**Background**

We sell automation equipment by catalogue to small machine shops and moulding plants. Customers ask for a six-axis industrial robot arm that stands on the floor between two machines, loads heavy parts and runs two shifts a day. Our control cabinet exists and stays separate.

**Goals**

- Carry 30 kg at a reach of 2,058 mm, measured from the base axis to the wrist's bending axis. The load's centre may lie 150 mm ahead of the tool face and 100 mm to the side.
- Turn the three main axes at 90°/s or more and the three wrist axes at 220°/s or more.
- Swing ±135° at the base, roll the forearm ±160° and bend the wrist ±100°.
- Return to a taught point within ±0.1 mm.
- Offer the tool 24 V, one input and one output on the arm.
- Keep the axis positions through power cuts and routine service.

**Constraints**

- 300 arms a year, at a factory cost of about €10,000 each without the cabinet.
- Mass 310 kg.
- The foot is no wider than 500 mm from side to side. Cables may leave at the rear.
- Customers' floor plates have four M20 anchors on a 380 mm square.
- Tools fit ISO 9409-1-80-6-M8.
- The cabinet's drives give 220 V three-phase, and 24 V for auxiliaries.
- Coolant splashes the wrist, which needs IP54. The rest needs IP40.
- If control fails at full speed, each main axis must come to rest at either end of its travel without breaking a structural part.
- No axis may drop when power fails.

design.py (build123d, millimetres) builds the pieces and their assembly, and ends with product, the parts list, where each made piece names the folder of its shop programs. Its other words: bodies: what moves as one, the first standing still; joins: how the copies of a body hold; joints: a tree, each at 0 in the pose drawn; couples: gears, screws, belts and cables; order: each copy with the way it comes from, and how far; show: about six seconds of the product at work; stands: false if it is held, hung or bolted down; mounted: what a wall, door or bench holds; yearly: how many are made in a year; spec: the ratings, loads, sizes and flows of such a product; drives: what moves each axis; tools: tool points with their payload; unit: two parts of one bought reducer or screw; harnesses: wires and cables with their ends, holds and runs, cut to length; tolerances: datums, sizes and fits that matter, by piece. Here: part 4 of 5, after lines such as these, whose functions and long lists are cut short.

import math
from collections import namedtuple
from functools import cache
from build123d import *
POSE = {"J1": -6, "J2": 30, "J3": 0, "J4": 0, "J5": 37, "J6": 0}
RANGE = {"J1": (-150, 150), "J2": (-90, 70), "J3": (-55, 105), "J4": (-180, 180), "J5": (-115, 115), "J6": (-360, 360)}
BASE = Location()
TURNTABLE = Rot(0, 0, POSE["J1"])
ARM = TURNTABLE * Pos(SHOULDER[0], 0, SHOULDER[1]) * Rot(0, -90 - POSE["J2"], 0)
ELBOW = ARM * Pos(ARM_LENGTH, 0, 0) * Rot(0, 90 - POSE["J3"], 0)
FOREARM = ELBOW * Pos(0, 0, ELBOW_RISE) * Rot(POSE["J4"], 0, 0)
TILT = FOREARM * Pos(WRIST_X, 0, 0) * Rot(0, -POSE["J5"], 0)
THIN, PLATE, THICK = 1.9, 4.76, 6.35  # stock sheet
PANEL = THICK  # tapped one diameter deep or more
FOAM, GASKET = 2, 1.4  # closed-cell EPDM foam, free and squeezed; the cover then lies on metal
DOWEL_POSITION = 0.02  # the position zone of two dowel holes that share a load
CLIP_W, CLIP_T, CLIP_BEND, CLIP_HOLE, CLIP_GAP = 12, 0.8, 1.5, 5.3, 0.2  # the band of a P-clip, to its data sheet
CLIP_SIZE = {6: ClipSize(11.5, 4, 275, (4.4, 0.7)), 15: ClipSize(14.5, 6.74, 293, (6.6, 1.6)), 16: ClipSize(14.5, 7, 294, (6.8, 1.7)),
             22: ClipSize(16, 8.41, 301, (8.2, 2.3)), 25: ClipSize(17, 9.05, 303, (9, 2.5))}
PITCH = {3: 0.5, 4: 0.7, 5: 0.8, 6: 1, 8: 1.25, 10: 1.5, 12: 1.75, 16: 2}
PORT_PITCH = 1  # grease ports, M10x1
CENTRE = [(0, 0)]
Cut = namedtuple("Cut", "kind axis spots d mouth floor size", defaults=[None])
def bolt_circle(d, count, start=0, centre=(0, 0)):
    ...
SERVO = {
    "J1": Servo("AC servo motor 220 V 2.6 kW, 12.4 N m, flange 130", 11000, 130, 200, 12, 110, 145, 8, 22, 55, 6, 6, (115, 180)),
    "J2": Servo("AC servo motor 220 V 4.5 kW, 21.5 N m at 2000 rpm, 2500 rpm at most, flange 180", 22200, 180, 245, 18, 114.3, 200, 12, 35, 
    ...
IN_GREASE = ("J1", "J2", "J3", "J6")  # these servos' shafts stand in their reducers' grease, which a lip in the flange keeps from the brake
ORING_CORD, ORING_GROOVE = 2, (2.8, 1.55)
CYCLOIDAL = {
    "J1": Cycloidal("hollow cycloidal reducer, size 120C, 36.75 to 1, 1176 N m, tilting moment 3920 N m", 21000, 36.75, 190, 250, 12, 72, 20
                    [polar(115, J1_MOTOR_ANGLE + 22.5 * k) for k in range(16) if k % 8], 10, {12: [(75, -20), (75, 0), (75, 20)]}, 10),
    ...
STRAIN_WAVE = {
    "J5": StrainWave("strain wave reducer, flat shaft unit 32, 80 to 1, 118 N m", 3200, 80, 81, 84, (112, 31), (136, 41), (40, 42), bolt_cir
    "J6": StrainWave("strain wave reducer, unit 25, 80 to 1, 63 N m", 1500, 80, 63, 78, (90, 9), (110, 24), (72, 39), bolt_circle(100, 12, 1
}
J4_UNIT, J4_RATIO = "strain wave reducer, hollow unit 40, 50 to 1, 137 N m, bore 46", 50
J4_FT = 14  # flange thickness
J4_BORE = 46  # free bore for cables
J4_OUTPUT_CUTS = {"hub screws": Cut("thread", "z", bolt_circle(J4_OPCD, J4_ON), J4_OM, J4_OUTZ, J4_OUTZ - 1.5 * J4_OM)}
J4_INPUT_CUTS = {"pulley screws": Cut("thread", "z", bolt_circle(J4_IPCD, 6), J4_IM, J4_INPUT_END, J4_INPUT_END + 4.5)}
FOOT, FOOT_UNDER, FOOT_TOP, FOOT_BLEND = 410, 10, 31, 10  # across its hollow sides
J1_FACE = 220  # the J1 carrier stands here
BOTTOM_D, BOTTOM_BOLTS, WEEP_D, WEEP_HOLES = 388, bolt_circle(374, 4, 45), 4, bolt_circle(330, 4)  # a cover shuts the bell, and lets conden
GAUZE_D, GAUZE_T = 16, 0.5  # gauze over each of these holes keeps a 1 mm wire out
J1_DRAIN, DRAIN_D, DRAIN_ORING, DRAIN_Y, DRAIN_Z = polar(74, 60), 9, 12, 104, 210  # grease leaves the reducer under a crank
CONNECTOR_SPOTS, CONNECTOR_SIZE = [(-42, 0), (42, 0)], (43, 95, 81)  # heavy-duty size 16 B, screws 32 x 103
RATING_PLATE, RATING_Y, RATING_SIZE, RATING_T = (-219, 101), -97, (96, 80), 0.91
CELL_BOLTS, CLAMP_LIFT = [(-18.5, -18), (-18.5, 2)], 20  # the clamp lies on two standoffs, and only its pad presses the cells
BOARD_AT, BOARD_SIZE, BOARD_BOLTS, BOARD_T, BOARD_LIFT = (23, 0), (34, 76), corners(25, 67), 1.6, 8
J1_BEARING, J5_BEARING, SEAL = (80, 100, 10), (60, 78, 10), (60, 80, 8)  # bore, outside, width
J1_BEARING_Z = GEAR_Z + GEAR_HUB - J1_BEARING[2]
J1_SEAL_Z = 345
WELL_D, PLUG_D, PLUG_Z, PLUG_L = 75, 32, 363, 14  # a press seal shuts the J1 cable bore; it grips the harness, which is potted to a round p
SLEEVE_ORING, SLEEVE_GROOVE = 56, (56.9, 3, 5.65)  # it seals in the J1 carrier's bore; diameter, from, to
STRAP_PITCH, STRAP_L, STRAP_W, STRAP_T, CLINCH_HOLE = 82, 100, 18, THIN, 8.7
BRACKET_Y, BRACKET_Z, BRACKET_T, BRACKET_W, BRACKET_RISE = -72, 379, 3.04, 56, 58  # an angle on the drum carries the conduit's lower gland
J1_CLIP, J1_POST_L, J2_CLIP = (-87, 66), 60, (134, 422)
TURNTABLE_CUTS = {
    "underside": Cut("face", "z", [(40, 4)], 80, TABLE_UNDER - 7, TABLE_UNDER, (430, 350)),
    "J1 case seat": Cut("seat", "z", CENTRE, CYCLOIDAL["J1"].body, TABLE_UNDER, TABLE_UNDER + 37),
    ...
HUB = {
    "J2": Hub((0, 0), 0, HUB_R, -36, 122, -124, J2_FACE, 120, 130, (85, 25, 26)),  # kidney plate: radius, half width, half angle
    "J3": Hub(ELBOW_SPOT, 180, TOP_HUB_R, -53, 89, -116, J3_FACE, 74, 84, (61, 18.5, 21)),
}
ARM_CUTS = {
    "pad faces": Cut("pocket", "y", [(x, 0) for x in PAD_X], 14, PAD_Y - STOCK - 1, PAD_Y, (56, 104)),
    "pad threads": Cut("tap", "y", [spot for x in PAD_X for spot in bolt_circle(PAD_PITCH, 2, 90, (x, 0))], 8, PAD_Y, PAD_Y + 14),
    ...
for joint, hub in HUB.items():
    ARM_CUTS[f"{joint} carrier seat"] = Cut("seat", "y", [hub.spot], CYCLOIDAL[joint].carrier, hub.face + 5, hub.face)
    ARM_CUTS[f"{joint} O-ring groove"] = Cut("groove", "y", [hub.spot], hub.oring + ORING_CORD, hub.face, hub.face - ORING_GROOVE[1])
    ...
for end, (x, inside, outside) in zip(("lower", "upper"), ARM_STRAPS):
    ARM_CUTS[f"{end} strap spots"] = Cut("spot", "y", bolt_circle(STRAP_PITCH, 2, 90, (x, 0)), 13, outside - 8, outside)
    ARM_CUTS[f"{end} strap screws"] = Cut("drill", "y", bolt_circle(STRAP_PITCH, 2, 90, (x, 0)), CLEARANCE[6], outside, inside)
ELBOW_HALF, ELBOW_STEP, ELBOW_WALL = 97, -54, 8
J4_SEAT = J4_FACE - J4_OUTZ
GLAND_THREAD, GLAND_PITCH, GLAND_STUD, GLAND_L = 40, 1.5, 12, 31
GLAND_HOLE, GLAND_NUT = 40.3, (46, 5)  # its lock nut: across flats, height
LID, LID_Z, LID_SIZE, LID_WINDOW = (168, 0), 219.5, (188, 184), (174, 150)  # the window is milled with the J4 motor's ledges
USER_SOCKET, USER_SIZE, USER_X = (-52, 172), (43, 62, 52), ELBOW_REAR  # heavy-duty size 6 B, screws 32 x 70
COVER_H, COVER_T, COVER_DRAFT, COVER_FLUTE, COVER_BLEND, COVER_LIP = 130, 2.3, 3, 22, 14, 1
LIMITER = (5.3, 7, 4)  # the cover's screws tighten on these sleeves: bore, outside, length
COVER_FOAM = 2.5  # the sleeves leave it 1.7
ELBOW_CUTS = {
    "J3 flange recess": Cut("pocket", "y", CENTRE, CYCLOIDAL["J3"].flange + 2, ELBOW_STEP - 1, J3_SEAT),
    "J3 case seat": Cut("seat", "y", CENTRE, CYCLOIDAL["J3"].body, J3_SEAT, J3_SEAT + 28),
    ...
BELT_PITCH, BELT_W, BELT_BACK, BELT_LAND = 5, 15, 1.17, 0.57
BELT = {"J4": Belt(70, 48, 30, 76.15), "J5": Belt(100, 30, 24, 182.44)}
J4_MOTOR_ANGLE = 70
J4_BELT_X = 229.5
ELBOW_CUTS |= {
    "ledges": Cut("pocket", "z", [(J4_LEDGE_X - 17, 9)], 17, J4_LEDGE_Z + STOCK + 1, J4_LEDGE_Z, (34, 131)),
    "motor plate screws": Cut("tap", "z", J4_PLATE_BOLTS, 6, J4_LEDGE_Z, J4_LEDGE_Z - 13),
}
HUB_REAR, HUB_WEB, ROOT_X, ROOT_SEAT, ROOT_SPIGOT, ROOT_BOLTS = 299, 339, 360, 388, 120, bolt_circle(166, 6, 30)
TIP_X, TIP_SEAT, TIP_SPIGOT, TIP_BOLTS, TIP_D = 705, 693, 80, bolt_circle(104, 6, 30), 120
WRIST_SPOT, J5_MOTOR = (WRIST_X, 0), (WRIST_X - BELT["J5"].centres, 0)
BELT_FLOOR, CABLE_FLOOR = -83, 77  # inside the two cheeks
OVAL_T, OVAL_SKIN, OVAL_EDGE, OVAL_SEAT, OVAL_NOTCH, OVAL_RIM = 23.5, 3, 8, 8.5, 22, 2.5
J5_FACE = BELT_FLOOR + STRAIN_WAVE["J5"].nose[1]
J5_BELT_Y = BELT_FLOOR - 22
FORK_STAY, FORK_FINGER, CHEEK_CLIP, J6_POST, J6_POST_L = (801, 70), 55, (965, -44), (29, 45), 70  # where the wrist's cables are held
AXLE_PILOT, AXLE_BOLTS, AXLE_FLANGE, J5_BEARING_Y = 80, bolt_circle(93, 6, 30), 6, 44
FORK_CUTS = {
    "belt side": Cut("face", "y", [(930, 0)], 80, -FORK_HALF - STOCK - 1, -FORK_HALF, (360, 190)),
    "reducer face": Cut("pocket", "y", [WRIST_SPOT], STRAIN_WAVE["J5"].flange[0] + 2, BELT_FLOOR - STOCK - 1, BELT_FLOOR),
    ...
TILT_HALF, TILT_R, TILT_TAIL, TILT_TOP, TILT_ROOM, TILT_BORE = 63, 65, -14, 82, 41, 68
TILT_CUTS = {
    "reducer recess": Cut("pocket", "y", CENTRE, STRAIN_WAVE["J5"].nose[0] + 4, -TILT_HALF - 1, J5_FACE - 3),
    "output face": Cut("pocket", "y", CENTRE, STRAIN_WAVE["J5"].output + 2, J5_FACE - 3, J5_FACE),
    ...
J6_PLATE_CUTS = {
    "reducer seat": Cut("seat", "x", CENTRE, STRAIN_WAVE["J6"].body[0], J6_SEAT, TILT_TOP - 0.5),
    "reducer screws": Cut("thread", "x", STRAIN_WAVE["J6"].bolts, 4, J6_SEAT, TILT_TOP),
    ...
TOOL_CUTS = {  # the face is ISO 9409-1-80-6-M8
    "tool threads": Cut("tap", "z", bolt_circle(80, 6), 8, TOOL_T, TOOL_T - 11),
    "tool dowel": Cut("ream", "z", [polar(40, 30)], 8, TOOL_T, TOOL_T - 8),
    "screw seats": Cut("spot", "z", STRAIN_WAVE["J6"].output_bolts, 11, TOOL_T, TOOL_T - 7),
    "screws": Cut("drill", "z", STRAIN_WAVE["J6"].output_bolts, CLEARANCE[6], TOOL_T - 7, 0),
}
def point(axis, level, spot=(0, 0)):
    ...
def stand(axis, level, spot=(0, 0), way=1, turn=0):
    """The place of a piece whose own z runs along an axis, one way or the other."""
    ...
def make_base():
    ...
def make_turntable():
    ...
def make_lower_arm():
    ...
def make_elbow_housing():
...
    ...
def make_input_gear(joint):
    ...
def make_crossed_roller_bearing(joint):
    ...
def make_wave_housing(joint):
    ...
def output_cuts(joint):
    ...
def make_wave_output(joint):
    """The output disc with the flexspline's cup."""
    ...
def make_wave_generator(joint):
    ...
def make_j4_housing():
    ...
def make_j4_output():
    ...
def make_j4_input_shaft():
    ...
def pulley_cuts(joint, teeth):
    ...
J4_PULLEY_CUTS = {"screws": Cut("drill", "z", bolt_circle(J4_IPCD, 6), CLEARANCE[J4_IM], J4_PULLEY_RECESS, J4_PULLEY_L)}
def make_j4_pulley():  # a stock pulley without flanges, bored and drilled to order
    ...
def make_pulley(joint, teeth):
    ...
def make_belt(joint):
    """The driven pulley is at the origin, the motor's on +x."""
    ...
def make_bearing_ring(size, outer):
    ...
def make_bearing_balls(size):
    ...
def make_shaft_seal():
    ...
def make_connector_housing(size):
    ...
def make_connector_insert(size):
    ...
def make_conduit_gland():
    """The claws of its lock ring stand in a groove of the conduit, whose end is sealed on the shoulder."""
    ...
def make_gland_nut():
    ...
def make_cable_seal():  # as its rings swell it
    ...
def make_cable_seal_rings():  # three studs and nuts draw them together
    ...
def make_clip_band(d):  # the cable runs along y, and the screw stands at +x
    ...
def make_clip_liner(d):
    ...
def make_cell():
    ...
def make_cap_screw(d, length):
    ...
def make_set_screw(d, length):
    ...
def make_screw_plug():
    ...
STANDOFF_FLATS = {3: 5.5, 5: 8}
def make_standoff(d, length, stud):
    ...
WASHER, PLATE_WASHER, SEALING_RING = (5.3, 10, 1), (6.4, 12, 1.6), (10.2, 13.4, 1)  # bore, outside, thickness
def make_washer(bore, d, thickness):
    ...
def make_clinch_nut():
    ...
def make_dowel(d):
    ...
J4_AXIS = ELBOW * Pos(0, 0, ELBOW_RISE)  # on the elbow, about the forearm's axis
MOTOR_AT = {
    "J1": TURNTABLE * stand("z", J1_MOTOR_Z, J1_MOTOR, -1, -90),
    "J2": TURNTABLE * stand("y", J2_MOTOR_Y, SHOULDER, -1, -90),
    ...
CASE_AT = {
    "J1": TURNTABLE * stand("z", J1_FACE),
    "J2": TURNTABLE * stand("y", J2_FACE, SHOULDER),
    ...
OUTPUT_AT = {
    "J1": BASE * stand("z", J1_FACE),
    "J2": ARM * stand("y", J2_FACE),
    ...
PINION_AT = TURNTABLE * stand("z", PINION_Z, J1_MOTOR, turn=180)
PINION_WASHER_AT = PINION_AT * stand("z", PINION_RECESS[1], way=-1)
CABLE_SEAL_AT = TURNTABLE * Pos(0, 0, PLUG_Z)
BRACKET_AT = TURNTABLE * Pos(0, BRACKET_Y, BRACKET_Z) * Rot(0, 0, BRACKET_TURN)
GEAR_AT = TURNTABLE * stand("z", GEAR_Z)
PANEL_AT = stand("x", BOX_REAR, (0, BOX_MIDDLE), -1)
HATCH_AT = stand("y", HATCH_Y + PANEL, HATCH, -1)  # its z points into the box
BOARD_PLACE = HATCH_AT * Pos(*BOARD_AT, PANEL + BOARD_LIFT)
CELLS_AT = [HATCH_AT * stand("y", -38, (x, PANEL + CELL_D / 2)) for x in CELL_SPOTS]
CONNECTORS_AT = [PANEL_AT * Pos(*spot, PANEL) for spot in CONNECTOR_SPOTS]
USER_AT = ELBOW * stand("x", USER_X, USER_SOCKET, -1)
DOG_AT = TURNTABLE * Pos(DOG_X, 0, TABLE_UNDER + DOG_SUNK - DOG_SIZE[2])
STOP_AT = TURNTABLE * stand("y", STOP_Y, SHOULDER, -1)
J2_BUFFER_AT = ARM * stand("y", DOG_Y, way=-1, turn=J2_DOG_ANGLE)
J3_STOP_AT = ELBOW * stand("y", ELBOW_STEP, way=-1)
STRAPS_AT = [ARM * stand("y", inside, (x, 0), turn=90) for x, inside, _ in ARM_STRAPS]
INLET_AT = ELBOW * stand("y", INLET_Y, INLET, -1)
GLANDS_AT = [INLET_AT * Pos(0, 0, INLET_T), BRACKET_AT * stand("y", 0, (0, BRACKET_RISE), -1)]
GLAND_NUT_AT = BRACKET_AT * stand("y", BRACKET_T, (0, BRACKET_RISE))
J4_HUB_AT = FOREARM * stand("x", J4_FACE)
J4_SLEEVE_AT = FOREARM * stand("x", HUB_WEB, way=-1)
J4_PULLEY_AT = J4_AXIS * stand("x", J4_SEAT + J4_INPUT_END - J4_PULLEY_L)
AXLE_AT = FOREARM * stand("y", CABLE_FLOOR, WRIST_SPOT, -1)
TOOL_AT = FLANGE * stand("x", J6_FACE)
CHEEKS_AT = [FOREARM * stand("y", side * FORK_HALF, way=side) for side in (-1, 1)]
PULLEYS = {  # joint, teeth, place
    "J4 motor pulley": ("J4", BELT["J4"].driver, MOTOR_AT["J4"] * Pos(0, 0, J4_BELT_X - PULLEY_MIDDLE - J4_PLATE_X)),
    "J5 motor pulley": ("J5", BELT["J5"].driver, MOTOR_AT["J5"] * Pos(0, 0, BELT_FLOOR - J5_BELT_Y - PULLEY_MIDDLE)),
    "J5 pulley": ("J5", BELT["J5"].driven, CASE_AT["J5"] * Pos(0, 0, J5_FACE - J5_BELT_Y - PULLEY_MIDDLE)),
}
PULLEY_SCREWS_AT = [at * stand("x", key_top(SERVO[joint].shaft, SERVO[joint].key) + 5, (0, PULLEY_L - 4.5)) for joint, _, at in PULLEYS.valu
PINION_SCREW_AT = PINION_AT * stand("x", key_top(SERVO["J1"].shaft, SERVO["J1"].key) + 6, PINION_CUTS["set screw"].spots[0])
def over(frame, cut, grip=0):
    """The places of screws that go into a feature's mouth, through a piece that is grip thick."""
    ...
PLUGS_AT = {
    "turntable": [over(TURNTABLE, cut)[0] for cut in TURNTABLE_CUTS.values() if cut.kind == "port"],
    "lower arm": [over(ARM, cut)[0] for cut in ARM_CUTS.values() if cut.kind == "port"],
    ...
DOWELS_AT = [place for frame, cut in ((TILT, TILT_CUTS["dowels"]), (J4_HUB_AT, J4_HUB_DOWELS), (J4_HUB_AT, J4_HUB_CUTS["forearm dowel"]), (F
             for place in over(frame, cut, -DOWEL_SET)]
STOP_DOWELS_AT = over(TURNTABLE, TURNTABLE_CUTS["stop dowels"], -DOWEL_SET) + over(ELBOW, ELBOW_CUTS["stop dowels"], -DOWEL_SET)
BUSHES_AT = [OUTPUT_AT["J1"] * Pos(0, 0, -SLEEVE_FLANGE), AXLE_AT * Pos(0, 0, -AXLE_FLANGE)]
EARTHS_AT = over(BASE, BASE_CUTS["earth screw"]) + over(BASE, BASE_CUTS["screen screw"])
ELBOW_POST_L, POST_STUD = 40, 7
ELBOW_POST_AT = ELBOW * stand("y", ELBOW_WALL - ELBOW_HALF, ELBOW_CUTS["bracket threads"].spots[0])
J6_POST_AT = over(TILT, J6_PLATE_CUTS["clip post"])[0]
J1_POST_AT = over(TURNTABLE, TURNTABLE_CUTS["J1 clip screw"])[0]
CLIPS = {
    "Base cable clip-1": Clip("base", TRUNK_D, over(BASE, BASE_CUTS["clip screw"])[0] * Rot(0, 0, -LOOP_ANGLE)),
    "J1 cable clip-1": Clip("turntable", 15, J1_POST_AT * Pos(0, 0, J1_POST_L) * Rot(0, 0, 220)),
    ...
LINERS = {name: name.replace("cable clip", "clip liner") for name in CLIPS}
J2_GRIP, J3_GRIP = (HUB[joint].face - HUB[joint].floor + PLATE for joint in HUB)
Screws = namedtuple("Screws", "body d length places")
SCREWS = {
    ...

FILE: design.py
    "Stop screw": Screws("turntable", 8, 40, over(STOP_AT, STOP_CUTS["screws"])),
    "Stop bar screw": Screws("turntable", 8, 25, over(STOP_AT, BAR_CUTS["screws"])),
    "Bracket screw": Screws("turntable", 6, 12, over(TURNTABLE, TURNTABLE_CUTS["bracket screws"], BRACKET_T)),
    "J2 case screw": Screws("turntable", 10, 40, over(TURNTABLE, TURNTABLE_CUTS["J2 case screws"], CYCLOIDAL["J2"].seat - CYCLOIDAL["J2"].face)),
    "J2 motor screw": Screws("turntable", 12, 35, over(TURNTABLE, TURNTABLE_CUTS["J2 motor screws"], SERVO["J2"].flange)),
    "J2 draw screw": Screws("J2 rotor", 8, 150, [MOTOR_AT["J2"] * Pos(0, 0, input_gear_length("J2"))]),
    "J2 large carrier screw": Screws("lower arm", 16, 60, over(OUTPUT_AT["J2"], carrier_cuts("J2")[16], J2_GRIP)),
    "J2 small carrier screw": Screws("lower arm", 10, 50, over(OUTPUT_AT["J2"], carrier_cuts("J2")[10], J2_GRIP)),
    "J3 carrier screw": Screws("lower arm", 10, 50, over(OUTPUT_AT["J3"], carrier_cuts("J3")[10], J3_GRIP)),
    "Arm strap screw": Screws("lower arm", 6, 20, over(ARM, ARM_CUTS["lower strap screws"]) + over(ARM, ARM_CUTS["upper strap screws"])),
    "J3 case screw": Screws("elbow", 8, 35, over(ELBOW, ELBOW_CUTS["J3 case screws"], CYCLOIDAL["J3"].seat - CYCLOIDAL["J3"].face)),
    "J3 motor screw": Screws("elbow", 8, 25, over(ELBOW, ELBOW_CUTS["J3 motor screws"], SERVO["J3"].flange)),
    "J3 draw screw": Screws("J3 rotor", 6, 70, [MOTOR_AT["J3"] * Pos(0, 0, input_gear_length("J3"))]),
    "J3 stop screw": Screws("elbow", 8, 35, over(J3_STOP_AT, J3_STOP_CUTS["screws"])),
    "Plug plate screw": Screws("elbow", 5, 10, over(ELBOW, ELBOW_CUTS["plug plate screws"], THIN)),
    "Conduit flange screw": Screws("elbow", 5, 14, over(INLET_AT, INLET_CUTS["screws"])),
    "User socket screw": Screws("elbow", 4, 12, over(ELBOW, ELBOW_CUTS["socket screws"], 5)),
    "Elbow cover screw": Screws("elbow", 5, 12, over(ELBOW, ELBOW_CUTS["cover screws"], LIMITER[2] + WASHER[2])),
    "Lid screw": Screws("elbow", 5, 10, over(ELBOW, ELBOW_CUTS["lid screws"], THIN)),
    "J4 housing screw": Screws("elbow", 6, 30, over(ELBOW, ELBOW_CUTS["J4 screws"], J4_FT)),
    "J4 plate screw": Screws("elbow", 6, 35, over(ELBOW, J4_PLATE_CUTS["slots"], PLATE_WASHER[2])),
    "J4 motor screw": Screws("elbow", 5, 16, [MOTOR_AT["J4"] * stand("z", -SERVO["J4"].flange, spot, -1) for spot in bolt_circle(SERVO["J4"].bolts, 4, 45)]),
    "J4 pulley screw": Screws("J4 input", 4, 25, over(J4_PULLEY_AT, J4_PULLEY_CUTS["screws"])),
    "J4 output screw": Screws("forearm", 6, 20, over(J4_HUB_AT, J4_HUB_CUTS["output screws"])),
    "J4 sleeve screw": Screws("forearm", 4, 12, over(J4_SLEEVE_AT, J4_SLEEVE_CUTS["screws"])),
    "Forearm root screw": Screws("forearm", 10, 50, over(J4_HUB_AT, J4_HUB_CUTS["forearm screws"], ROOT_SEAT - ROOT_X)),
    "Forearm tip screw": Screws("forearm", 6, 25, over(FOREARM, FORK_CUTS["neck screws"], TIP_X - TIP_SEAT)),
    "J5 housing screw": Screws("forearm", 5, 14, over(FOREARM, FORK_CUTS["reducer screws"], 5)),
    "J5 plate screw": Screws("forearm", 5, 16, over(FOREARM, FORK_CUTS["motor plate screws"], THICK)),
    "J5 motor screw": Screws("forearm", 5, 12, [MOTOR_AT["J5"] * stand("z", -SERVO["J5"].flange, spot, -1) for spot in J5_PLATE_CUTS["motor screws"].spots]),
    "J5 axle screw": Screws("forearm", 5, 14, over(AXLE_AT, AXLE_CUTS["screws"])),
    "J5 bush screw": Screws("forearm", 4, 8, over(BUSHES_AT[1], BUSH_CUTS["screws"])),
    "Belt cover screw": Screws("forearm", 5, 20, over(FOREARM, FORK_CUTS["belt cover screws"], OVAL_SEAT)),
    "Cable cover screw": Screws("forearm", 5, 20, over(FOREARM, FORK_CUTS["cable cover screws"], OVAL_SEAT)),
    "J5 output screw": Screws("tilt housing", 8, 20, over(OUTPUT_AT["J5"], output_cuts("J5")["output"], TILT_CUTS["screw seats"].floor - J5_FACE)),
    "J6 plate screw": Screws("tilt housing", 8, 20, over(TILT, J6_PLATE_CUTS["screws"])),
    "J6 motor screw": Screws("tilt housing", 5, 16, over(TILT, J6_PLATE_CUTS["motor screws"], SERVO["J6"].flange)),
    "J6 housing screw": Screws("tilt housing", 4, 25, over(TILT, J6_PLATE_CUTS["reducer screws"], STRAIN_WAVE["J6"].flange[1] - STRAIN_WAVE["J6"].nose[1])),
    "J6 draw screw": Screws("J6 rotor", 4, 12, [MOTOR_AT["J6"] * Pos(0, 0, SERVO["J6"].reach + 4)]),
    "Tool flange screw": Screws("tool flange", 6, 20, over(TOOL_AT, TOOL_CUTS["screws"])),
}


def screws(name):
    return [place * make_cap_screw(SCREWS[name].d, SCREWS[name].length) for place in SCREWS[name].places]


def loop_at(clip):
    return clip.place * Pos(-CLIP_SIZE[clip.d].reach, 0)


def clips(name, make):
    return [loop_at(clip) * make(clip.d) for copy, clip in CLIPS.items() if copy.startswith(name)]


def main_bearings(joint):
    return [OUTPUT_AT[joint] * Pos(0, 0, stack(CYCLOIDAL[joint], part)) * make_main_bearing(joint) for part in MAIN_BEARINGS]


def cycloid_discs(joint):
    return [OUTPUT_AT[joint] * Pos(side * THROW, 0, stack(CYCLOIDAL[joint], part)) * make_cycloid_disc(joint) for part, side in zip(CYCLOID_DISCS, (1, -1))]


def cranks(joint):
    return [OUTPUT_AT[joint] * Pos(*spot) * make_crank(joint) for spot in bolt_circle(2 * CYCLOIDAL[joint].crank, 3, 60)]


def kidney_places(joint):
    return [ARM * stand("y", HUB[joint].floor, HUB[joint].spot, -1, HUB[joint].turn + third) for third in (0, 120, 240)]


if __name__ == "__main__":
    assembly = Compound(children=[
        BASE * make_base(),  # Base-1
        BASE * make_j1_buffer(),  # J1 buffer-1
        *clips("Base cable clip", make_clip_band),  # Base cable clip
        *clips("Base cable clip", make_clip_liner),  # Base clip liner
        Pos(0, 0, FOOT_UNDER - THIN) * make_bottom_cover(),  # Bottom cover-1
        *[Pos(x, y, FOOT_UNDER) * make_drain_gauze() for x, y in WEEP_HOLES],  # Drain gauze
        PANEL_AT * make_connector_panel(),  # Connector panel-1
        CONNECTORS_AT[0] * make_connector_housing(CONNECTOR_SIZE),  # Power connector-1
        CONNECTORS_AT[0] * make_connector_insert(CONNECTOR_SIZE),  # Power insert-1
        CONNECTORS_AT[1] * make_connector_housing(CONNECTOR_SIZE),  # Signal connector-1
        CONNECTORS_AT[1] * make_connector_insert(CONNECTOR_SIZE),  # Signal insert-1
        stand("y", RATING_Y, RATING_PLATE, -1) * make_rating_plate(),  # Rating plate-1
        HATCH_AT * make_battery_hatch(),  # Battery hatch-1
        *[place * make_cell() for place in CELLS_AT],  # Encoder battery
        *[place * make_standoff(3, CLAMP_LIFT, 6) for place in over(HATCH_AT, HATCH_CUTS["clamp standoffs"])],  # Clamp standoff
        HATCH_AT * Pos(0, 0, PANEL + CLAMP_LIFT - FOAM) * make_battery_pad(),  # Battery pad-1
        HATCH_AT * Pos(0, 0, PANEL + CLAMP_LIFT) * make_battery_clamp(),  # Battery clamp-1
        *[place * make_standoff(3, BOARD_LIFT, 6) for place in over(HATCH_AT, HATCH_CUTS["standoffs"])],  # Board standoff
        BOARD_PLACE * make_battery_board(),  # Battery board-1
        CASE_AT["J1"] * make_cycloidal_case("J1"),  # J1 reducer case-1
        OUTPUT_AT["J1"] * make_cycloidal_carrier("J1"),  # J1 reducer carrier-1
        *main_bearings("J1"),  # J1 main bearing
        *cycloid_discs("J1"),  # J1 cycloid disc
        *cranks("J1"),  # J1 crank
        CASE_AT["J1"] * make_j1_input_shaft(),  # J1 reducer input-1
        CASE_AT["J1"] * Pos(0, 0, CYCLOIDAL["J1"].seat - ORING_GROOVE[1] / 2) * make_oring(oring_bore(CYCLOIDAL["J1"].body)),  # J1 case O-ring-1
        MOTOR_AT["J1"] * make_servo_stator("J1"),  # J1 motor-1
        MOTOR_AT["J1"] * make_servo_brake("J1"),  # J1 brake-1
        MOTOR_AT["J1"] * make_servo_encoder("J1"),  # J1 encoder-1
        MOTOR_AT["J1"] * Rot(0, 0, -90) * make_servo_rotor("J1"),  # J1 rotor-1
        MOTOR_AT["J1"] * Pos(0, 0, -ORING_GROOVE[1] / 2) * make_oring(oring_bore(SERVO["J1"].pilot)),  # J1 motor O-ring-1
        OUTPUT_AT["J1"] * make_j1_sleeve(),  # J1 sleeve-1
        OUTPUT_AT["J1"] * Pos(0, 0, sum(SLEEVE_GROOVE[1:]) / 2) * make_oring(SLEEVE_ORING),  # J1 sleeve O-ring-1
        *[place * make_cable_bush() for place in BUSHES_AT],  # Cable bush
        Pos(*J1_DRAIN, J1_FACE - ORING_GROOVE[1] / 2) * make_oring(DRAIN_ORING),  # J1 drain O-ring-1
        GEAR_AT * make_j1_centre_gear(),  # J1 centre gear-1
        PINION_AT * make_j1_pinion(),  # J1 pinion-1
        PINION_WASHER_AT * make_pinion_washer(),  # Pinion washer-1
        PINION_SCREW_AT * make_set_screw(6, 6),  # Pinion set screw-1
        TURNTABLE * stand("z", J1_BEARING_Z) * make_bearing_ring(J1_BEARING, outer=True),  # J1 bearing outer ring-1
        TURNTABLE * stand("z", J1_BEARING_Z) * make_bearing_balls(J1_BEARING),  # J1 bearing balls-1
        TURNTABLE * stand("z", J1_BEARING_Z) * make_bearing_ring(J1_BEARING, outer=False),  # J1 bearing inner ring-1
        TURNTABLE * stand("z", J1_SEAL_Z + SEAL[2], way=-1) * make_shaft_seal(),  # Shaft seal-1
        TURNTABLE * make_turntable(),  # Turntable-1
        DOG_AT * make_j1_dog(),  # J1 dog-1
        STOP_AT * make_j2_stop_block(),  # J2 stop block-1
        STOP_AT * make_j2_stop_bar(),  # J2 stop bar-1
        J2_BUFFER_AT * make_j2_buffer(),  # J2 buffer-1
        CABLE_SEAL_AT * make_cable_seal(),  # Cable seal-1
        CABLE_SEAL_AT * make_cable_seal_rings(),  # Cable seal rings-1
        BRACKET_AT * make_conduit_bracket(),  # Conduit bracket-1
        GLAND_NUT_AT * make_gland_nut(),  # Gland nut-1
        J1_POST_AT * make_standoff(5, J1_POST_L, POST_STUD),  # J1 clip post-1
        *clips("J1 cable clip", make_clip_band),  # J1 cable clip
        *clips("J1 cable clip", make_clip_liner),  # J1 clip liner
        *clips("J2 cable clip", make_clip_band),  # J2 cable clip
        *clips("J2 cable clip", make_clip_liner),  # J2 clip liner
        CASE_AT["J2"] * make_cycloidal_case("J2"),  # J2 reducer case-1
        OUTPUT_AT["J2"] * make_cycloidal_carrier("J2"),  # J2 reducer carrier-1
        *main_bearings("J2"),  # J2 main bearing
        *cycloid_discs("J2"),  # J2 cycloid disc
        *cranks("J2"),  # J2 crank
        MOTOR_AT["J2"] * make_input_gear("J2"),  # J2 reducer input-1
        CASE_AT["J2"] * Pos(0, 0, CYCLOIDAL["J2"].seat - ORING_GROOVE[1] / 2) * make_oring(oring_bore(CYCLOIDAL["J2"].body)),  # J2 case O-ring-1
        MOTOR_AT["J2"] * make_servo_stator("J2"),  # J2 motor-1
        MOTOR_AT["J2"] * make_servo_brake("J2"),  # J2 brake-1
        MOTOR_AT["J2"] * make_servo_encoder("J2"),  # J2 encoder-1
        MOTOR_AT["J2"] * make_servo_rotor("J2"),  # J2 rotor-1
        MOTOR_AT["J2"] * Pos(0, 0, -ORING_GROOVE[1] / 2) * make_oring(oring_bore(SERVO["J2"].pilot)),  # J2 motor O-ring-1
        ARM * make_lower_arm(),  # Lower arm-1
        OUTPUT_AT["J2"] * Pos(0, 0, -ORING_GROOVE[1] / 2) * make_oring(HUB["J2"].oring),  # J2 hub O-ring-1
        OUTPUT_AT["J3"] * Pos(0, 0, -ORING_GROOVE[1] / 2) * make_oring(HUB["J3"].oring),  # J3 hub O-ring-1
        *[place * make_j2_kidney_plate() for place in kidney_places("J2")],  # J2 kidney plate
        *[place * make_j3_kidney_plate() for place in kidney_places("J3")],  # J3 kidney plate
        *[place * make_arm_strap() for place in STRAPS_AT],  # Arm strap
        *[place * Pos(*spot, STRAP_T) * make_clinch_nut() for place in STRAPS_AT for spot in bolt_circle(STRAP_PITCH, 2)],  # Strap nut
        CASE_AT["J3"] * make_cycloidal_case("J3"),  # J3 reducer case-1
        OUTPUT_AT["J3"] * make_cycloidal_carrier("J3"),  # J3 reducer carrier-1
        *main_bearings("J3"),  # J3 main bearing
        *cycloid_discs("J3"),  # J3 cycloid disc
        *cranks("J3"),  # J3 crank
        MOTOR_AT["J3"] * make_input_gear("J3"),  # J3 reducer input-1
        CASE_AT["J3"] * Pos(0, 0, CYCLOIDAL["J3"].seat - ORING_GROOVE[1] / 2) * make_oring(oring_bore(CYCLOIDAL["J3"].body)),  # J3 case O-ring-1
        MOTOR_AT["J3"] * make_servo_stator("J3"),  # J3 motor-1
        MOTOR_AT["J3"] * make_servo_brake("J3"),  # J3 brake-1
        MOTOR_AT["J3"] * make_servo_encoder("J3"),  # J3 encoder-1
        MOTOR_AT["J3"] * make_servo_rotor("J3"),  # J3 rotor-1
        MOTOR_AT["J3"] * Pos(0, 0, -ORING_GROOVE[1] / 2) * make_oring(oring_bore(SERVO["J3"].pilot)),  # J3 motor O-ring-1
        ELBOW * make_elbow_housing(),  # Elbow housing-1
        J3_STOP_AT * make_j3_stop_block(),  # J3 stop block-1
        J3_STOP_AT * make_j3_buffer(),  # J3 buffer-1
        ELBOW_POST_AT * make_standoff(5, ELBOW_POST_L, POST_STUD),  # Elbow clip post-1
        *clips("Elbow cable clip", make_clip_band),  # Elbow cable clip
        *clips("Elbow cable clip", make_clip_liner),  # Elbow clip liner
        ELBOW * stand("y", ELBOW_HALF + THIN, way=-1) * make_plug_plate(),  # Plug plate-1
        ELBOW * stand("y", ELBOW_HALF + COVER_FOAM, way=-1) * make_cover_gasket(),  # Cover gasket-1
        *[place * make_washer(*LIMITER) for place in over(ELBOW, ELBOW_CUTS["cover screws"])],  # Cover sleeve
        ELBOW * stand("y", ELBOW_HALF + LIMITER[2] - COVER_T) * make_elbow_cover(),  # Elbow cover-1
        ELBOW * stand("z", LID_Z - GASKET, LID) * make_lid_gasket(),  # Lid gasket-1
        ELBOW * stand("z", LID_Z, LID) * make_elbow_lid(),  # Elbow lid-1
        INLET_AT * make_conduit_flange(),  # Conduit flange-1
        *[place * make_conduit_gland() for place in GLANDS_AT],  # Conduit gland
        USER_AT * make_connector_housing(USER_SIZE),  # User connector-1
        USER_AT * make_connector_insert(USER_SIZE),  # User insert-1
        CASE_AT["J4"] * make_j4_housing(),  # J4 reducer housing-1
        OUTPUT_AT["J4"] * make_j4_output(),  # J4 flexspline output-1
        J4_AXIS * stand("x", J4_SEAT) * make_j4_input_shaft(),  # J4 wave generator-1

        MOTOR_AT["J4"] * make_servo_stator("J4"),  # J4 motor-1
        MOTOR_AT["J4"] * make_servo_brake("J4"),  # J4 brake-1
        MOTOR_AT["J4"] * make_servo_encoder("J4"),  # J4 encoder-1
        MOTOR_AT["J4"] * make_servo_rotor("J4"),  # J4 rotor-1
        J4_PULLEY_AT * make_j4_pulley(),  # J4 pulley-1
        ELBOW * make_j4_motor_plate(),  # J4 motor plate-1
        *[place * make_washer(*PLATE_WASHER) for place in over(ELBOW, J4_PLATE_CUTS["slots"])],  # J4 plate washer
        PULLEYS["J4 motor pulley"][2] * make_pulley(*PULLEYS["J4 motor pulley"][:2]),  # J4 motor pulley-1
        J4_AXIS * stand("x", J4_BELT_X - BELT_W / 2, turn=J4_MOTOR_ANGLE) * make_belt("J4"),  # J4 belt-1
        J4_HUB_AT * make_j4_hub(),  # J4 hub-1
        J4_SLEEVE_AT * make_j4_sleeve(),  # J4 sleeve-1
        FOREARM * make_forearm(),  # Forearm-1
        FOREARM * make_wrist_fork(),  # Wrist fork-1
        *[place * make_wrist_gasket() for place in CHEEKS_AT],  # Wrist gasket
        *[place * make_wrist_cover() for place in CHEEKS_AT],  # Wrist cover
        CASE_AT["J5"] * make_wave_housing("J5"),  # J5 reducer housing-1
        CASE_AT["J5"] * make_crossed_roller_bearing("J5"),  # J5 crossed roller bearing-1
        OUTPUT_AT["J5"] * make_wave_output("J5"),  # J5 flexspline output-1
        CASE_AT["J5"] * make_wave_generator("J5"),  # J5 wave generator-1
        MOTOR_AT["J5"] * make_servo_stator("J5"),  # J5 motor-1
        MOTOR_AT["J5"] * make_servo_brake("J5"),  # J5 brake-1
        MOTOR_AT["J5"] * make_servo_encoder("J5"),  # J5 encoder-1
        MOTOR_AT["J5"] * make_servo_rotor("J5"),  # J5 rotor-1
        FOREARM * stand("y", BELT_FLOOR, J5_MOTOR, -1) * make_j5_motor_plate(),  # J5 motor plate-1
        PULLEYS["J5 motor pulley"][2] * make_pulley(*PULLEYS["J5 motor pulley"][:2]),  # J5 motor pulley-1
        PULLEYS["J5 pulley"][2] * make_pulley(*PULLEYS["J5 pulley"][:2]),  # J5 pulley-1
        FOREARM * stand("y", J5_BELT_Y - BELT_W / 2, WRIST_SPOT, turn=180) * make_belt("J5"),  # J5 belt-1
        *[place * make_set_screw(4, 5) for place in PULLEY_SCREWS_AT],  # Pulley set screw
        AXLE_AT * make_j5_axle(),  # J5 axle-1
        TILT * stand("y", J5_BEARING_Y) * make_bearing_ring(J5_BEARING, outer=True),  # J5 bearing outer ring-1
        TILT * stand("y", J5_BEARING_Y) * make_bearing_balls(J5_BEARING),  # J5 bearing balls-1
        TILT * stand("y", J5_BEARING_Y) * make_bearing_ring(J5_BEARING, outer=False),  # J5 bearing inner ring-1
        TILT * stand("y", TILT_HALF - 0.5, way=-1) * make_shaft_seal(),  # Shaft seal-2
        TILT * make_tilt_housing(),  # Tilt housing-1
        TILT * make_j6_plate(),  # J6 plate-1
        *[place * make_dowel(6) for place in DOWELS_AT],  # Dowel
        *[place * make_dowel(8) for place in STOP_DOWELS_AT],  # Stop dowel
        J6_POST_AT * make_standoff(5, J6_POST_L, POST_STUD),  # J6 clip post-1
        *clips("Wrist cable clip", make_clip_band),  # Wrist cable clip
        *clips("Wrist cable clip", make_clip_liner),  # Wrist clip liner
        *[clip.place * Pos(0, 0, 2 * CLIP_T + CLIP_GAP) * make_cap_screw(5, 8) for clip in CLIPS.values()],  # Clip screw
        CASE_AT["J6"] * make_wave_housing("J6"),  # J6 reducer housing-1
        CASE_AT["J6"] * make_crossed_roller_bearing("J6"),  # J6 crossed roller bearing-1
        OUTPUT_AT["J6"] * make_wave_output("J6"),  # J6 flexspline output-1
        CASE_AT["J6"] * Rot(0, 0, 90) * make_wave_generator("J6"),  # J6 wave generator-1
        MOTOR_AT["J6"] * make_servo_stator("J6"),  # J6 motor-1
        MOTOR_AT["J6"] * make_servo_brake("J6"),  # J6 brake-1
        MOTOR_AT["J6"] * make_servo_encoder("J6"),  # J6 encoder-1
        MOTOR_AT["J6"] * make_servo_rotor("J6"),  # J6 rotor-1
        TOOL_AT * make_tool_flange(),  # Tool flange-1
        *[place * make_washer(*SEALING_RING) for places in PLUGS_AT.values() for place in places],  # Sealing ring
        *[place * Pos(0, 0, SEALING_RING[2]) * make_screw_plug() for places in PLUGS_AT.values() for place in places],  # Screw plug
        over(ELBOW, ELBOW_CUTS["bracket threads"], -1.5)[1] * make_set_screw(5, 6),  # Blanking screw-1
        *[place * make_washer(*WASHER) for place in EARTHS_AT],  # Earth washer
        *[place * make_washer(*WASHER) for place in over(ELBOW, ELBOW_CUTS["cover screws"], LIMITER[2])],  # Cover washer
        *screws("Panel screw"),  # Panel screw
        *screws("Connector screw"),  # Connector screw
        *screws("Earth screw"),  # Earth screw
        *screws("Hatch screw"),  # Hatch screw
        *screws("Bottom screw"),  # Bottom screw
        *screws("Battery clamp screw"),  # Battery clamp screw
        *screws("Board screw"),  # Board screw
        *screws("J1 carrier screw"),  # J1 carrier screw
        *screws("J1 sleeve screw"),  # J1 sleeve screw
        *screws("J1 bush screw"),  # J1 bush screw
        *screws("J1 draw screw"),  # J1 draw screw
        *screws("J1 gear screw"),  # J1 gear screw
        *screws("J1 case screw"),  # J1 case screw
        *screws("J1 motor screw"),  # J1 motor screw
        *screws("Dog screw"),  # Dog screw
        *screws("Stop screw"),  # Stop screw
        *screws("Stop bar screw"),  # Stop bar screw
        *screws("Bracket screw"),  # Bracket screw
        *screws("J2 case screw"),  # J2 case screw
        *screws("J2 motor screw"),  # J2 motor screw
        *screws("J2 draw screw"),  # J2 draw screw
        *screws("J2 large carrier screw"),  # J2 large carrier screw
        *screws("J2 small carrier screw"),  # J2 small carrier screw
        *screws("J3 carrier screw"),  # J3 carrier screw
        *screws("Arm strap screw"),  # Arm strap screw
        *screws("J3 case screw"),  # J3 case screw
        *screws("J3 motor screw"),  # J3 motor screw
        *screws("J3 draw screw"),  # J3 draw screw
        *screws("J3 stop screw"),  # J3 stop screw
        *screws("Plug plate screw"),  # Plug plate screw
        *screws("Conduit flange screw"),  # Conduit flange screw
        *screws("User socket screw"),  # User socket screw
        *screws("Elbow cover screw"),  # Elbow cover screw
        *screws("Lid screw"),  # Lid screw
        *screws("J4 housing screw"),  # J4 housing screw
        *screws("J4 plate screw"),  # J4 plate screw
        *screws("J4 motor screw"),  # J4 motor screw
        *screws("J4 pulley screw"),  # J4 pulley screw
        *screws("J4 output screw"),  # J4 output screw
        *screws("J4 sleeve screw"),  # J4 sleeve screw
        *screws("Forearm root screw"),  # Forearm root screw
        *screws("Forearm tip screw"),  # Forearm tip screw
        *screws("J5 housing screw"),  # J5 housing screw
        *screws("J5 plate screw"),  # J5 plate screw
        *screws("J5 motor screw"),  # J5 motor screw
        *screws("J5 axle screw"),  # J5 axle screw
        *screws("J5 bush screw"),  # J5 bush screw
        *screws("Belt cover screw"),  # Belt cover screw
        *screws("Cable cover screw"),  # Cable cover screw
        *screws("J5 output screw"),  # J5 output screw
        *screws("J6 plate screw"),  # J6 plate screw
        *screws("J6 motor screw"),  # J6 motor screw
        *screws("J6 housing screw"),  # J6 housing screw
        *screws("J6 draw screw"),  # J6 draw screw
        *screws("Tool flange screw"),  # Tool flange screw
    ])


# ---------------------------------------------------------------- product
def world(frame, x, y, z):
    return [round(v, 3) for v in (frame * Pos(x, y, z)).position]


def heading(frame, x, y, z):
    return [round(v, 6) for v in (frame * Pos(x, y, z)).position - frame.position]


def copies(name, count=None):
    return [f"{name}-{k + 1}" for k in range(count or len(SCREWS[name].places))]


def threads(cuts):
    return [{"male": False, "d": c.d, "pitch": PORT_PITCH if c.kind == "port" else PITCH[c.d], "from": list(point(c.axis, c.mouth, spot)), "to": list(point(c.axis, c.floor, spot))} for c in cuts.values() for spot in c.spots]


def dowel_tolerances(cut):
    return {"features": [{"at": [round(v, 3) for v in point(cut.axis, (cut.mouth + cut.floor) / 2, spot)], "d": cut.d, "size": "H7", "position": DOWEL_POSITION} for spot in cut.spots]}


def bought(name, material, finish, grams, cuts=None, **more):
    return {"bought": name, "material": material, "finish": finish, "grams": round(grams, 1), **({"threads": threads(cuts)} if cuts else {}), **more}


def standoff(d, length, stud, grams, material="brass", finish="brass"):
    ends = [{"male": True, "d": d, "pitch": PITCH[d], "from": [0, 0, 0], "to": [0, 0, -stud]}, *threads({"end": Cut("thread", "z", CENTRE, d, length, length - 2 * d)})]
    return bought(f"male-female hexagon standoff M{d} x {length} + {stud}, {STANDOFF_FLATS[d]} across flats, {material}", material, finish, grams, threads=ends)


RED, BLACK = "#e01b1f paint", "#232325 paint"
MADE = {
    "Base": ("ductile iron", BLACK),  # its post takes the blow of the J1 stop
    "Connector panel": ("mild steel S235", BLACK),
    "Rating plate": ("aluminium 5052-H32", "#5a4a4c paint"),
    "Battery hatch": ("mild steel S235", BLACK),
    "Battery clamp": ("mild steel S235", "zinc steel"),
    "Battery board": ("FR4", "green plastic"),
    "J1 sleeve": ("steel C45", "steel"),
    "J1 centre gear": ("case-hardening steel 16MnCr5", "steel"),
    "J1 pinion": ("case-hardening steel 16MnCr5", "steel"),
    "Turntable": ("ductile iron", RED),
    "J1 dog": ("steel C45", "brass"),
    "J2 stop block": ("steel C45", "brass"),  # yellow zinc plating
    "J2 buffer": ("rubber NBR", "black rubber"),
    "Conduit bracket": ("mild steel S235", "blackened steel"),
    "Lower arm": ("ductile iron", RED),
    "J2 kidney plate": ("steel C45", "blackened steel"),
    "J3 kidney plate": ("steel C45", "blackened steel"),
    "Arm strap": ("mild steel S235", "blackened steel"),
    "Elbow housing": ("aluminium A356", RED),
    "Elbow cover": ("ABS", "#2e2e30 plastic"),
    "Elbow lid": ("mild steel S235", RED),
    "Lid gasket": ("foam", "black rubber"),
    "Conduit flange": ("aluminium 6061-T6", "#55565a paint"),
    "Plug plate": ("mild steel S235", "zinc steel"),
    "J4 motor plate": ("aluminium 6061-T6", "aluminium"),
    "J4 hub": ("aluminium 7075-T6", BLACK),
    "J4 sleeve": ("acetal (POM)", "white plastic"),
    "Forearm": ("aluminium A356", RED),
    "Wrist fork": ("aluminium A356", RED),
    "Wrist gasket": ("foam", "black rubber"),
    "Wrist cover": ("aluminium 6061-T6", "#a39b9d paint"),
    "J5 motor plate": ("mild steel S235", "zinc steel"),
    "J5 axle": ("steel C45", "steel"),
    "Tilt housing": ("aluminium A356", RED),
    "J6 plate": ("aluminium 6061-T6", "#858285 paint"),
    "Tool flange": ("steel C45", "blackened steel"),
    "Battery pad": ("foam", "black rubber"),
    "Cover gasket": ("foam", "black rubber"),
    "Cable bush": ("acetal (POM)", "white plastic"),
    "J3 stop block": ("steel C45", "brass"),  # yellow zinc plating
    "J3 buffer": ("rubber NBR", "black rubber"),
    "Bottom cover": ("mild steel S235", BLACK),
    "Pinion washer": ("steel C45", "blackened steel"),
    "J1 buffer": ("rubber NBR", "black rubber"),
    "J2 stop bar": ("steel C45", "blackened steel"),
}
PIECES = {name: {"folder": name.lower().replace(" ", "_"), "material": material, "finish": finish} for name, (material, finish) in MADE.items()}
PIECES |= {name: {"bought": f"ISO4762 M{s.d}x{s.length}", "finish": "zinc steel"} for name, s in SCREWS.items()}
for joint, m in SERVO.items():
    unit = f"{m.name}, with 24 V brake and absolute encoder" + (", oil seal at the shaft" if joint in IN_GREASE else "")
    PIECES[f"{joint} motor"] = bought(unit, "steel", "#2e2e30 paint", 0.58 * m.grams)
    PIECES[f"{joint} brake"] = bought(unit, "steel", "#2e2e30 paint", 0.16 * m.grams)
    PIECES[f"{joint} encoder"] = bought(unit, "aluminium", "#2e2e30 paint", 0.04 * m.grams)
    PIECES[f"{joint} rotor"] = bought(unit, "steel", "steel", 0.22 * m.grams, shaft_end_cuts(joint))
for joint, c in CYCLOIDAL.items():
    PIECES[f"{joint} reducer case"] = bought(c.name, "alloy steel", "bright steel", 0.3 * c.grams)
    PIECES[f"{joint} reducer carrier"] = bought(c.name, "alloy steel", "steel", 0.464 * c.grams, carrier_cuts(joint))
    PIECES[f"{joint} main bearing"] = bought(c.name, "bearing steel", "ground steel", 0.013 * c.grams)
    PIECES[f"{joint} cycloid disc"] = bought(c.name, "bearing steel", "ground steel", 0.068 * c.grams)
    PIECES[f"{joint} crank"] = bought(c.name, "alloy steel", "steel", 0.018 * c.grams)
    PIECES[f"{joint} reducer input"] = bought(c.name, "alloy steel", "steel", 0.02 * c.grams, J1_INPUT_CUTS if joint == "J1" else None)
    PIECES[f"{joint} case O-ring"] = {"bought": f"ORING {oring_bore(c.body)}x{ORING_CORD}", "material": "rubber NBR"}
    PIECES[f"{joint} motor O-ring"] = {"bought": f"ORING {oring_bore(SERVO[joint].pilot)}x{ORING_CORD}", "material": "rubber NBR"}
for joint, w in STRAIN_WAVE.items():
    PIECES[f"{joint} reducer housing"] = bought(w.name, "alloy steel", "bright steel", 0.595 * w.grams)
    PIECES[f"{joint} crossed roller bearing"] = bought(w.name, "bearing steel", "ground steel", 0.045 * w.grams)
    PIECES[f"{joint} flexspline output"] = bought(w.name, "alloy steel", "bright steel", 0.23 * w.grams, output_cuts(joint))
    PIECES[f"{joint} wave generator"] = bought(w.name, "alloy steel", "steel", 0.13 * w.grams)
for name, (joint, teeth, _) in PULLEYS.items():
    PIECES[name] = bought(f"timing pulley HTD 5M, {teeth} teeth, 15 mm belt, bore {SERVO[joint].shaft}, keyway", "aluminium 6061", "aluminium", teeth**2 / 10, pulley_cuts(joint, teeth))
for joint, b in BELT.items():
    PIECES[f"{joint} belt"] = bought(f"timing belt round-tooth 5 mm, 15 wide, endless, {b.teeth * BELT_PITCH} long, {b.teeth} teeth", "rubber", "black rubber", b.teeth / 4, flexible=True)
for joint, size, grams in (("J1", J1_BEARING, 150), ("J5", J5_BEARING, 103)):
    unit = "thin section bearing {} x {} x {}, radial".format(*size)
    for part, share in (("outer ring", 0.47), ("inner ring", 0.41), ("balls", 0.12)):
        PIECES[f"{joint} bearing {part}"] = bought(unit, "bearing steel", "ground steel", share * grams)
CONNECTORS = [("Power", CONNECTORS_AT[0], "16 B", 40, 16, 520), ("Signal", CONNECTORS_AT[1], "16 B", 40, 10, 520), ("User", USER_AT, "6 B", 10, 16, 160)]
for name, _, size, poles, amps, grams in CONNECTORS:
    unit = f"heavy-duty connector {size}, {poles} poles, {amps} A, latched housing and hood, with coding pins"
    PIECES[f"{name} connector"] = bought(unit, "aluminium", "#55565a paint" if name == "User" else BLACK, 0.8 * grams)
    PIECES[f"{name} insert"] = bought(unit, "PC V0", "grey plastic", 0.2 * grams)
PRESS_SEAL = f"press seal for a {WELL_D} bore and a {PLUG_D} cable, NBR between two stainless rings, IP67"
PIECES |= {
    "J4 reducer housing": bought(J4_UNIT, "alloy steel", "grey steel", 5236),
    "J4 flexspline output": bought(J4_UNIT, "bearing steel", "bright steel", 1540, J4_OUTPUT_CUTS),
    "J4 wave generator": bought(J4_UNIT, "alloy steel", "bright steel", 660, J4_INPUT_CUTS),
    "J4 pulley": bought(f"timing pulley HTD 5M, {BELT['J4'].driven} teeth, 15 mm belt, no flanges, bore {J4_BORE + 1}, six holes", "aluminium 6061", "aluminium", 140),
    "Elbow clip post": standoff(5, ELBOW_POST_L, POST_STUD, 17, "steel", "zinc steel"),
    "J1 clip post": standoff(5, J1_POST_L, POST_STUD, 21, "steel", "zinc steel"),
    "J6 clip post": standoff(5, J6_POST_L, POST_STUD, 30, "steel", "zinc steel"),
    **{copy[:-2]: bought(f"P-clip {clip.d} mm, band {CLIP_W} wide, rubber-lined steel, M5", *stuff, grams, flexible=True)  # it is sprung open round the cables
       for name, clip in CLIPS.items() for copy, stuff, grams in zip((name, LINERS[name]), (("zinc steel", "zinc steel"), ("rubber", "black rubber")), CLIP_SIZE[clip.d].grams)},
    "Clip screw": {"bought": "ISO4762 M5x8", "finish": "zinc steel"},
    "Conduit gland": bought("conduit gland M40 x 1.5 for corrugated conduit 42.5, straight, with lock ring and seal, IP66", "PA6", "black plastic", 42,
                            threads=[{"male": True, "d": GLAND_THREAD, "pitch": GLAND_PITCH, "from": [0, 0, 0], "to": [0, 0, -GLAND_STUD]}]),
    "Gland nut": bought("hex lock nut M40x1.5, 46 across flats, 5 high", "brass", "nickel", 26.5,
                        threads=[{"male": False, "d": GLAND_THREAD, "pitch": GLAND_PITCH, "from": [0, 0, 0], "to": [0, 0, GLAND_NUT[1]]}]),
    "Cable seal": bought(PRESS_SEAL, "rubber NBR", "black rubber", 60),
    "Cable seal rings": bought(PRESS_SEAL, "stainless steel 304", "steel", 145),
    "Cover sleeve": bought("round spacer M5 x 4, plain, outside 7, brass", "brass", "brass", 0.6),
    "Earth washer": bought("serrated lock washer M5, DIN 6798 A", "spring steel", "zinc steel", 0.3),  # its teeth are left off
    "J4 plate washer": {"bought": "ISO7089 M6"},
    "Stop dowel": bought("hardened dowel pin 8 m6 x 20, steel, ISO 8734", "bearing steel", "ground steel", 7.8),
    "J1 drain O-ring": {"bought": f"ORING {DRAIN_ORING}x{ORING_CORD}", "material": "rubber NBR"},
    "Board standoff": standoff(3, BOARD_LIFT, 6, 1.8),
    "Clamp standoff": standoff(3, CLAMP_LIFT, 6, 4.5),
    "Encoder battery": bought("lithium battery ER18505, 3.6 V 4 Ah, with leads and plug", "steel", "#1f6fc0 plastic", 30),
    "Shaft seal": bought("rotary shaft seal 60 x 80 x 8, type A, FKM", "rubber FKM", "black rubber", 39),
    "J1 sleeve O-ring": {"bought": f"ORING {SLEEVE_ORING}x{ORING_CORD}", "material": "rubber NBR"},
    **{f"{joint} hub O-ring": {"bought": f"ORING {hub.oring}x{ORING_CORD}", "material": "rubber NBR"} for joint, hub in HUB.items()},
    "Sealing ring": bought("flat sealing ring DIN 7603 10 x 13.5 x 1, copper, for M10", "copper", "copper", 0.5),
    "Strap nut": {"bought": "CLINCH M6"},
    "Cover washer": {"bought": "ISO7089 M5"},
    "Drain gauze": bought(f"woven wire gauze disc, {GAUZE_D} across, openings 0.8, wire 0.25, stainless", "stainless steel 304", "steel", 0.2),
    "Blanking screw": {"bought": "ISO4026 M5x6"},
    "Screw plug": bought("screw plug DIN908 M10x1, steel, hexagon socket 5", "steel", "zinc steel", 7, threads=[{"male": True, "d": 10, "pitch": PORT_PITCH, "from": [0, 0, 0], "to": [0, 0, -8]}]),
    "Pinion set screw": {"bought": "ISO4026 M6x6"},
    "Pulley set screw": {"bought": "ISO4026 M4x5"},
    "Dowel": {"bought": "ISO2338 6x20"},
}


def stator_set(joint):
    return [f"{joint} motor-1", f"{joint} brake-1", f"{joint} encoder-1"]


def carrier_set(joint):
    return [f"{joint} reducer carrier-1", *copies(f"{joint} main bearing", 2), *copies(f"{joint} cycloid disc", 2), *copies(f"{joint} crank", 3)]


def case_set(joint):
    return [f"{joint} reducer case-1", f"{joint} case O-ring-1", f"{joint} motor O-ring-1", *stator_set(joint)]


def housing_set(joint):
    return [f"{joint} reducer housing-1", f"{joint} crossed roller bearing-1"]


BODIES = {
    "base": ["Base-1"],
    "turntable": ["Turntable-1", *case_set("J1"), *case_set("J2"), "J1 bearing outer ring-1", "J1 bearing balls-1", "Shaft seal-1", "J1 dog-1", "J2 stop block-1", "J2 stop bar-1", *copies("Stop dowel", 2),
                  "Cable seal-1", "Cable seal rings-1", "Conduit bracket-1", "Conduit gland-2", "Gland nut-1", "J1 clip post-1"],
    "lower arm": ["Lower arm-1", *carrier_set("J2"), *carrier_set("J3"), *copies("J2 kidney plate", 3), *copies("J3 kidney plate", 3), *copies("Arm strap", 2), *copies("Strap nut", 4), "J2 hub O-ring-1", "J3 hub O-ring-1", "J2 buffer-1"],
    "elbow": ["Elbow housing-1", *case_set("J3"), "J4 reducer housing-1", *stator_set("J4"), "J4 motor plate-1", *copies("J4 plate washer", 2), "J4 belt-1", "Elbow cover-1", "Cover gasket-1", *copies("Cover sleeve", 4), *copies("Cover washer", 4),
              "Blanking screw-1", "Elbow lid-1", "Lid gasket-1", "Conduit flange-1", "Conduit gland-1", "Elbow clip post-1", "Plug plate-1", "User connector-1", "User insert-1", "J3 stop block-1", "J3 buffer-1", "Stop dowel-3", "Stop dowel-4"],
    "forearm": ["Forearm-1", "J4 flexspline output-1", "J4 hub-1", "J4 sleeve-1", "Wrist fork-1", *housing_set("J5"), *stator_set("J5"), "J5 motor plate-1", "J5 belt-1", "J5 axle-1", "J5 bearing inner ring-1", "Cable bush-2", *copies("Dowel", 6)[2:], *copies("Wrist gasket", 2), *copies("Wrist cover", 2)],
    "tilt housing": ["Tilt housing-1", "J5 flexspline output-1", "J5 bearing outer ring-1", "J5 bearing balls-1", "Shaft seal-2", "J6 plate-1", "J6 clip post-1", *copies("Dowel", 2), *housing_set("J6"), *stator_set("J6")],
    "tool flange": ["Tool flange-1", "J6 flexspline output-1"],
    "J1 input": ["J1 reducer input-1", "J1 centre gear-1", "J1 bearing inner ring-1"],
    "J1 rotor": ["J1 rotor-1", "J1 pinion-1", "Pinion washer-1", "Pinion set screw-1"],
    "J2 rotor": ["J2 rotor-1", "J2 reducer input-1"],
    "J3 rotor": ["J3 rotor-1", "J3 reducer input-1"],
    "J4 input": ["J4 wave generator-1", "J4 pulley-1"],
    "J4 rotor": ["J4 rotor-1", "J4 motor pulley-1", "Pulley set screw-1"],
    "J5 input": ["J5 wave generator-1", "J5 pulley-1", "Pulley set screw-3"],
    "J5 rotor": ["J5 rotor-1", "J5 motor pulley-1", "Pulley set screw-2"],
    "J6 rotor": ["J6 rotor-1", "J6 wave generator-1"],
}
for name, s in SCREWS.items():
    BODIES[s.body] += copies(name)
PLUGS = [(f"{piece}-{k + 1}", body, place) for k, (body, place) in enumerate((body, place) for body, places in PLUGS_AT.items() for place in places) for piece in ("Sealing ring", "Screw plug")]
for name, body, _ in PLUGS:
    BODIES[body].append(name)
CLIP_SCREWS = dict(zip(CLIPS, copies("Clip screw", len(CLIPS))))
for name, clip in CLIPS.items():
    BODIES[clip.body] += [name, LINERS[name], CLIP_SCREWS[name]]


def hinge(name, on, moves, frame, axis=(0, 0, 1)):
    limits = {"range": [limit - POSE[name] for limit in RANGE[name]]} if name in RANGE else {}
    return {"name": name, "type": "hinge", "on": on, "moves": moves, "at": world(frame, 0, 0, 0), "axis": heading(frame, *axis), **limits}


def put(names, frame=BASE, way=(0, 0, 1), travel=60):
    return {"put": [names] if isinstance(names, str) else names, "from": heading(frame, *way), "travel": travel}


def drive_in(name, travel=None):
    return put(copies(name), SCREWS[name].places[0], travel=travel or SCREWS[name].length + 20)


def lead_in(name, frame, *moves):
    """A way in of several moves, listed from the piece's place outward."""
    return {"put": [name], "path": [heading(frame, *move) for move in moves]}


def drop_in(name, spots):
    """Screws that are laid into the forearm's scallops from the side, then driven along its axis."""
    along = math.copysign(SCREWS[name].length + 2, heading(FOREARM.inverse() * SCREWS[name].places[0], 0, 0, 1)[0])
    return [lead_in(copy, FOREARM, (along, 0, 0), (0, 2 * y, 2 * z)) for copy, (y, z) in zip(copies(name), spots)]


def close_clip(name):
    return [put(copy, CLIPS[name].place, travel=30) for copy in (f"@{name}", CLIP_SCREWS[name])]


def lay_belt(joint):
    return {"put": [f"{joint} belt-1"], "in_place": "wound"}  # endless: hung on the driven pulley, then hooked by the loose motor


def group(name, first, *steps):
    return {"group": name, "steps": [{"put": first}, *steps]}


def servo_unit(joint):
    return [*stator_set(joint), f"{joint} rotor-1"]


def wave_unit(joint):
    return [*housing_set(joint), f"{joint} flexspline output-1"]


def main_axis_steps(joint):
    """J2 and J3: the reducer goes in from the arm's side, the motor with its input gear from the other."""
    return [
        put(f"@{joint} reducer", CASE_AT[joint], BACK, 90), drive_in(f"{joint} case screw"),
        put(f"@{joint} servo", MOTOR_AT[joint], BACK, input_gear_length(joint) + 80), drive_in(f"{joint} motor screw", SERVO[joint].length + 40),
    ]


BACK = (0, 0, -1)
ORDER = [
    group("J1 sleeve", ["J1 sleeve-1"], put("J1 sleeve O-ring-1", travel=150), put("Cable bush-1", BUSHES_AT[0], BACK), drive_in("J1 bush screw")),
    group("J1 gear", ["J1 centre gear-1"], put(["J1 bearing outer ring-1", "J1 bearing balls-1", "J1 bearing inner ring-1"])),  # pressed on by its inner ring
    group("J5 axle", ["J5 axle-1"], put("Cable bush-2", BUSHES_AT[1], BACK), drive_in("J5 bush screw")),
    group("conduit bracket", ["Conduit bracket-1"], put("Conduit gland-2", GLANDS_AT[1]), put("Gland nut-1", GLAND_NUT_AT)),
    group("J4 hub", ["J4 hub-1"], put("Dowel-5", DOWELS_AT[4])),
    group("forearm", ["Forearm-1"], put("Dowel-6", DOWELS_AT[5])),
    *[group(name, [name, LINERS[name]]) for name in CLIPS],
    group("J3 stop", ["J3 stop block-1"], put("J3 buffer-1", J3_STOP_AT)),
    *[group(f"strap {k + 1}", [f"Arm strap-{k + 1}"], put(copies("Strap nut", 4)[2 * k:2 * k + 2], place)) for k, place in enumerate(STRAPS_AT)],
    group("lower arm", ["Lower arm-1"], put(["J2 hub O-ring-1", "J3 hub O-ring-1"], ARM, (0, 1, 0), 80), put("J2 buffer-1", J2_BUFFER_AT, BACK)),
    group("J1 reducer", ["J1 reducer case-1", *carrier_set("J1"), "J1 reducer input-1"], put("J1 case O-ring-1"), put("@J1 gear"), drive_in("J1 gear screw"), put("@J1 sleeve", way=BACK, travel=150), drive_in("J1 sleeve screw")),
    group("J1 servo", servo_unit("J1"), put("J1 motor O-ring-1", MOTOR_AT["J1"]), put("J1 pinion-1", MOTOR_AT["J1"]),
          put("Pinion washer-1", PINION_WASHER_AT), drive_in("J1 draw screw"), put("Pinion set screw-1", PINION_SCREW_AT)),
    *[group(f"{joint} reducer", [f"{joint} reducer case-1", *carrier_set(joint)], put(f"{joint} case O-ring-1", CASE_AT[joint])) for joint in HUB],
    *[group(f"{joint} servo", servo_unit(joint), put(f"{joint} motor O-ring-1", MOTOR_AT[joint], travel=90), put(f"{joint} reducer input-1", MOTOR_AT[joint], travel=90), drive_in(f"{joint} draw screw")) for joint in HUB],
    group("turntable", ["Turntable-1"], put(["Cable seal-1", "Cable seal rings-1"], way=BACK, travel=110),  # it is drawn tight once the harness is through
          put("Shaft seal-1", way=BACK, travel=80), put("@J1 reducer", way=BACK, travel=90), drive_in("J1 case screw", 100), put("J1 dog-1", way=BACK, travel=90), drive_in("Dog screw", 100)),
    group("J4 reducer", ["J4 reducer housing-1", "J4 flexspline output-1", "J4 wave generator-1"], put("J4 pulley-1", CASE_AT["J4"], BACK), drive_in("J4 pulley screw")),
    group("J4 servo", servo_unit("J4"), put("J4 motor plate-1", MOTOR_AT["J4"]), drive_in("J4 motor screw", 150), put("J4 motor pulley-1", MOTOR_AT["J4"]), put("Pulley set screw-1", PULLEY_SCREWS_AT[0], travel=100)),
    group("J5 servo", servo_unit("J5"), put("J5 motor plate-1", MOTOR_AT["J5"]), drive_in("J5 motor screw", 150), put("J5 motor pulley-1", MOTOR_AT["J5"]), put("Pulley set screw-2", PULLEY_SCREWS_AT[1])),
    group("J6 drive", ["J6 plate-1"], put([*wave_unit("J6"), "J6 wave generator-1"], MOTOR_AT["J6"]), drive_in("J6 housing screw"), put(servo_unit("J6"), MOTOR_AT["J6"], BACK), drive_in("J6 motor screw", 140),
          drive_in("J6 draw screw", 60), put("Tool flange-1", TOOL_AT), drive_in("Tool flange screw"), put("J6 clip post-1", J6_POST_AT), *close_clip("Wrist cable clip-2")),
    group("elbow", ["Elbow housing-1"], put("Elbow clip post-1", ELBOW_POST_AT, travel=200), *main_axis_steps("J3"),
          put(["Stop dowel-3", "Stop dowel-4"], J3_STOP_AT), put("@J3 stop", J3_STOP_AT), drive_in("J3 stop screw"),
          put("@J4 reducer", ELBOW, (1, 0, 0), 100), drive_in("J4 housing screw"), put("@J4 servo", ELBOW, travel=120), lay_belt("J4"), put(copies("J4 plate washer", 2), ELBOW), drive_in("J4 plate screw"),
          put(["Dowel-3", "Dowel-4"], J4_HUB_AT), put("@J4 hub", J4_HUB_AT), drive_in("J4 output screw", 60), put("J4 sleeve-1", J4_HUB_AT, travel=170), drive_in("J4 sleeve screw"),
          put("Conduit flange-1", INLET_AT), drive_in("Conduit flange screw", 60), put("Conduit gland-1", INLET_AT), put(["User connector-1", "User insert-1"], USER_AT), drive_in("User socket screw", 60)),
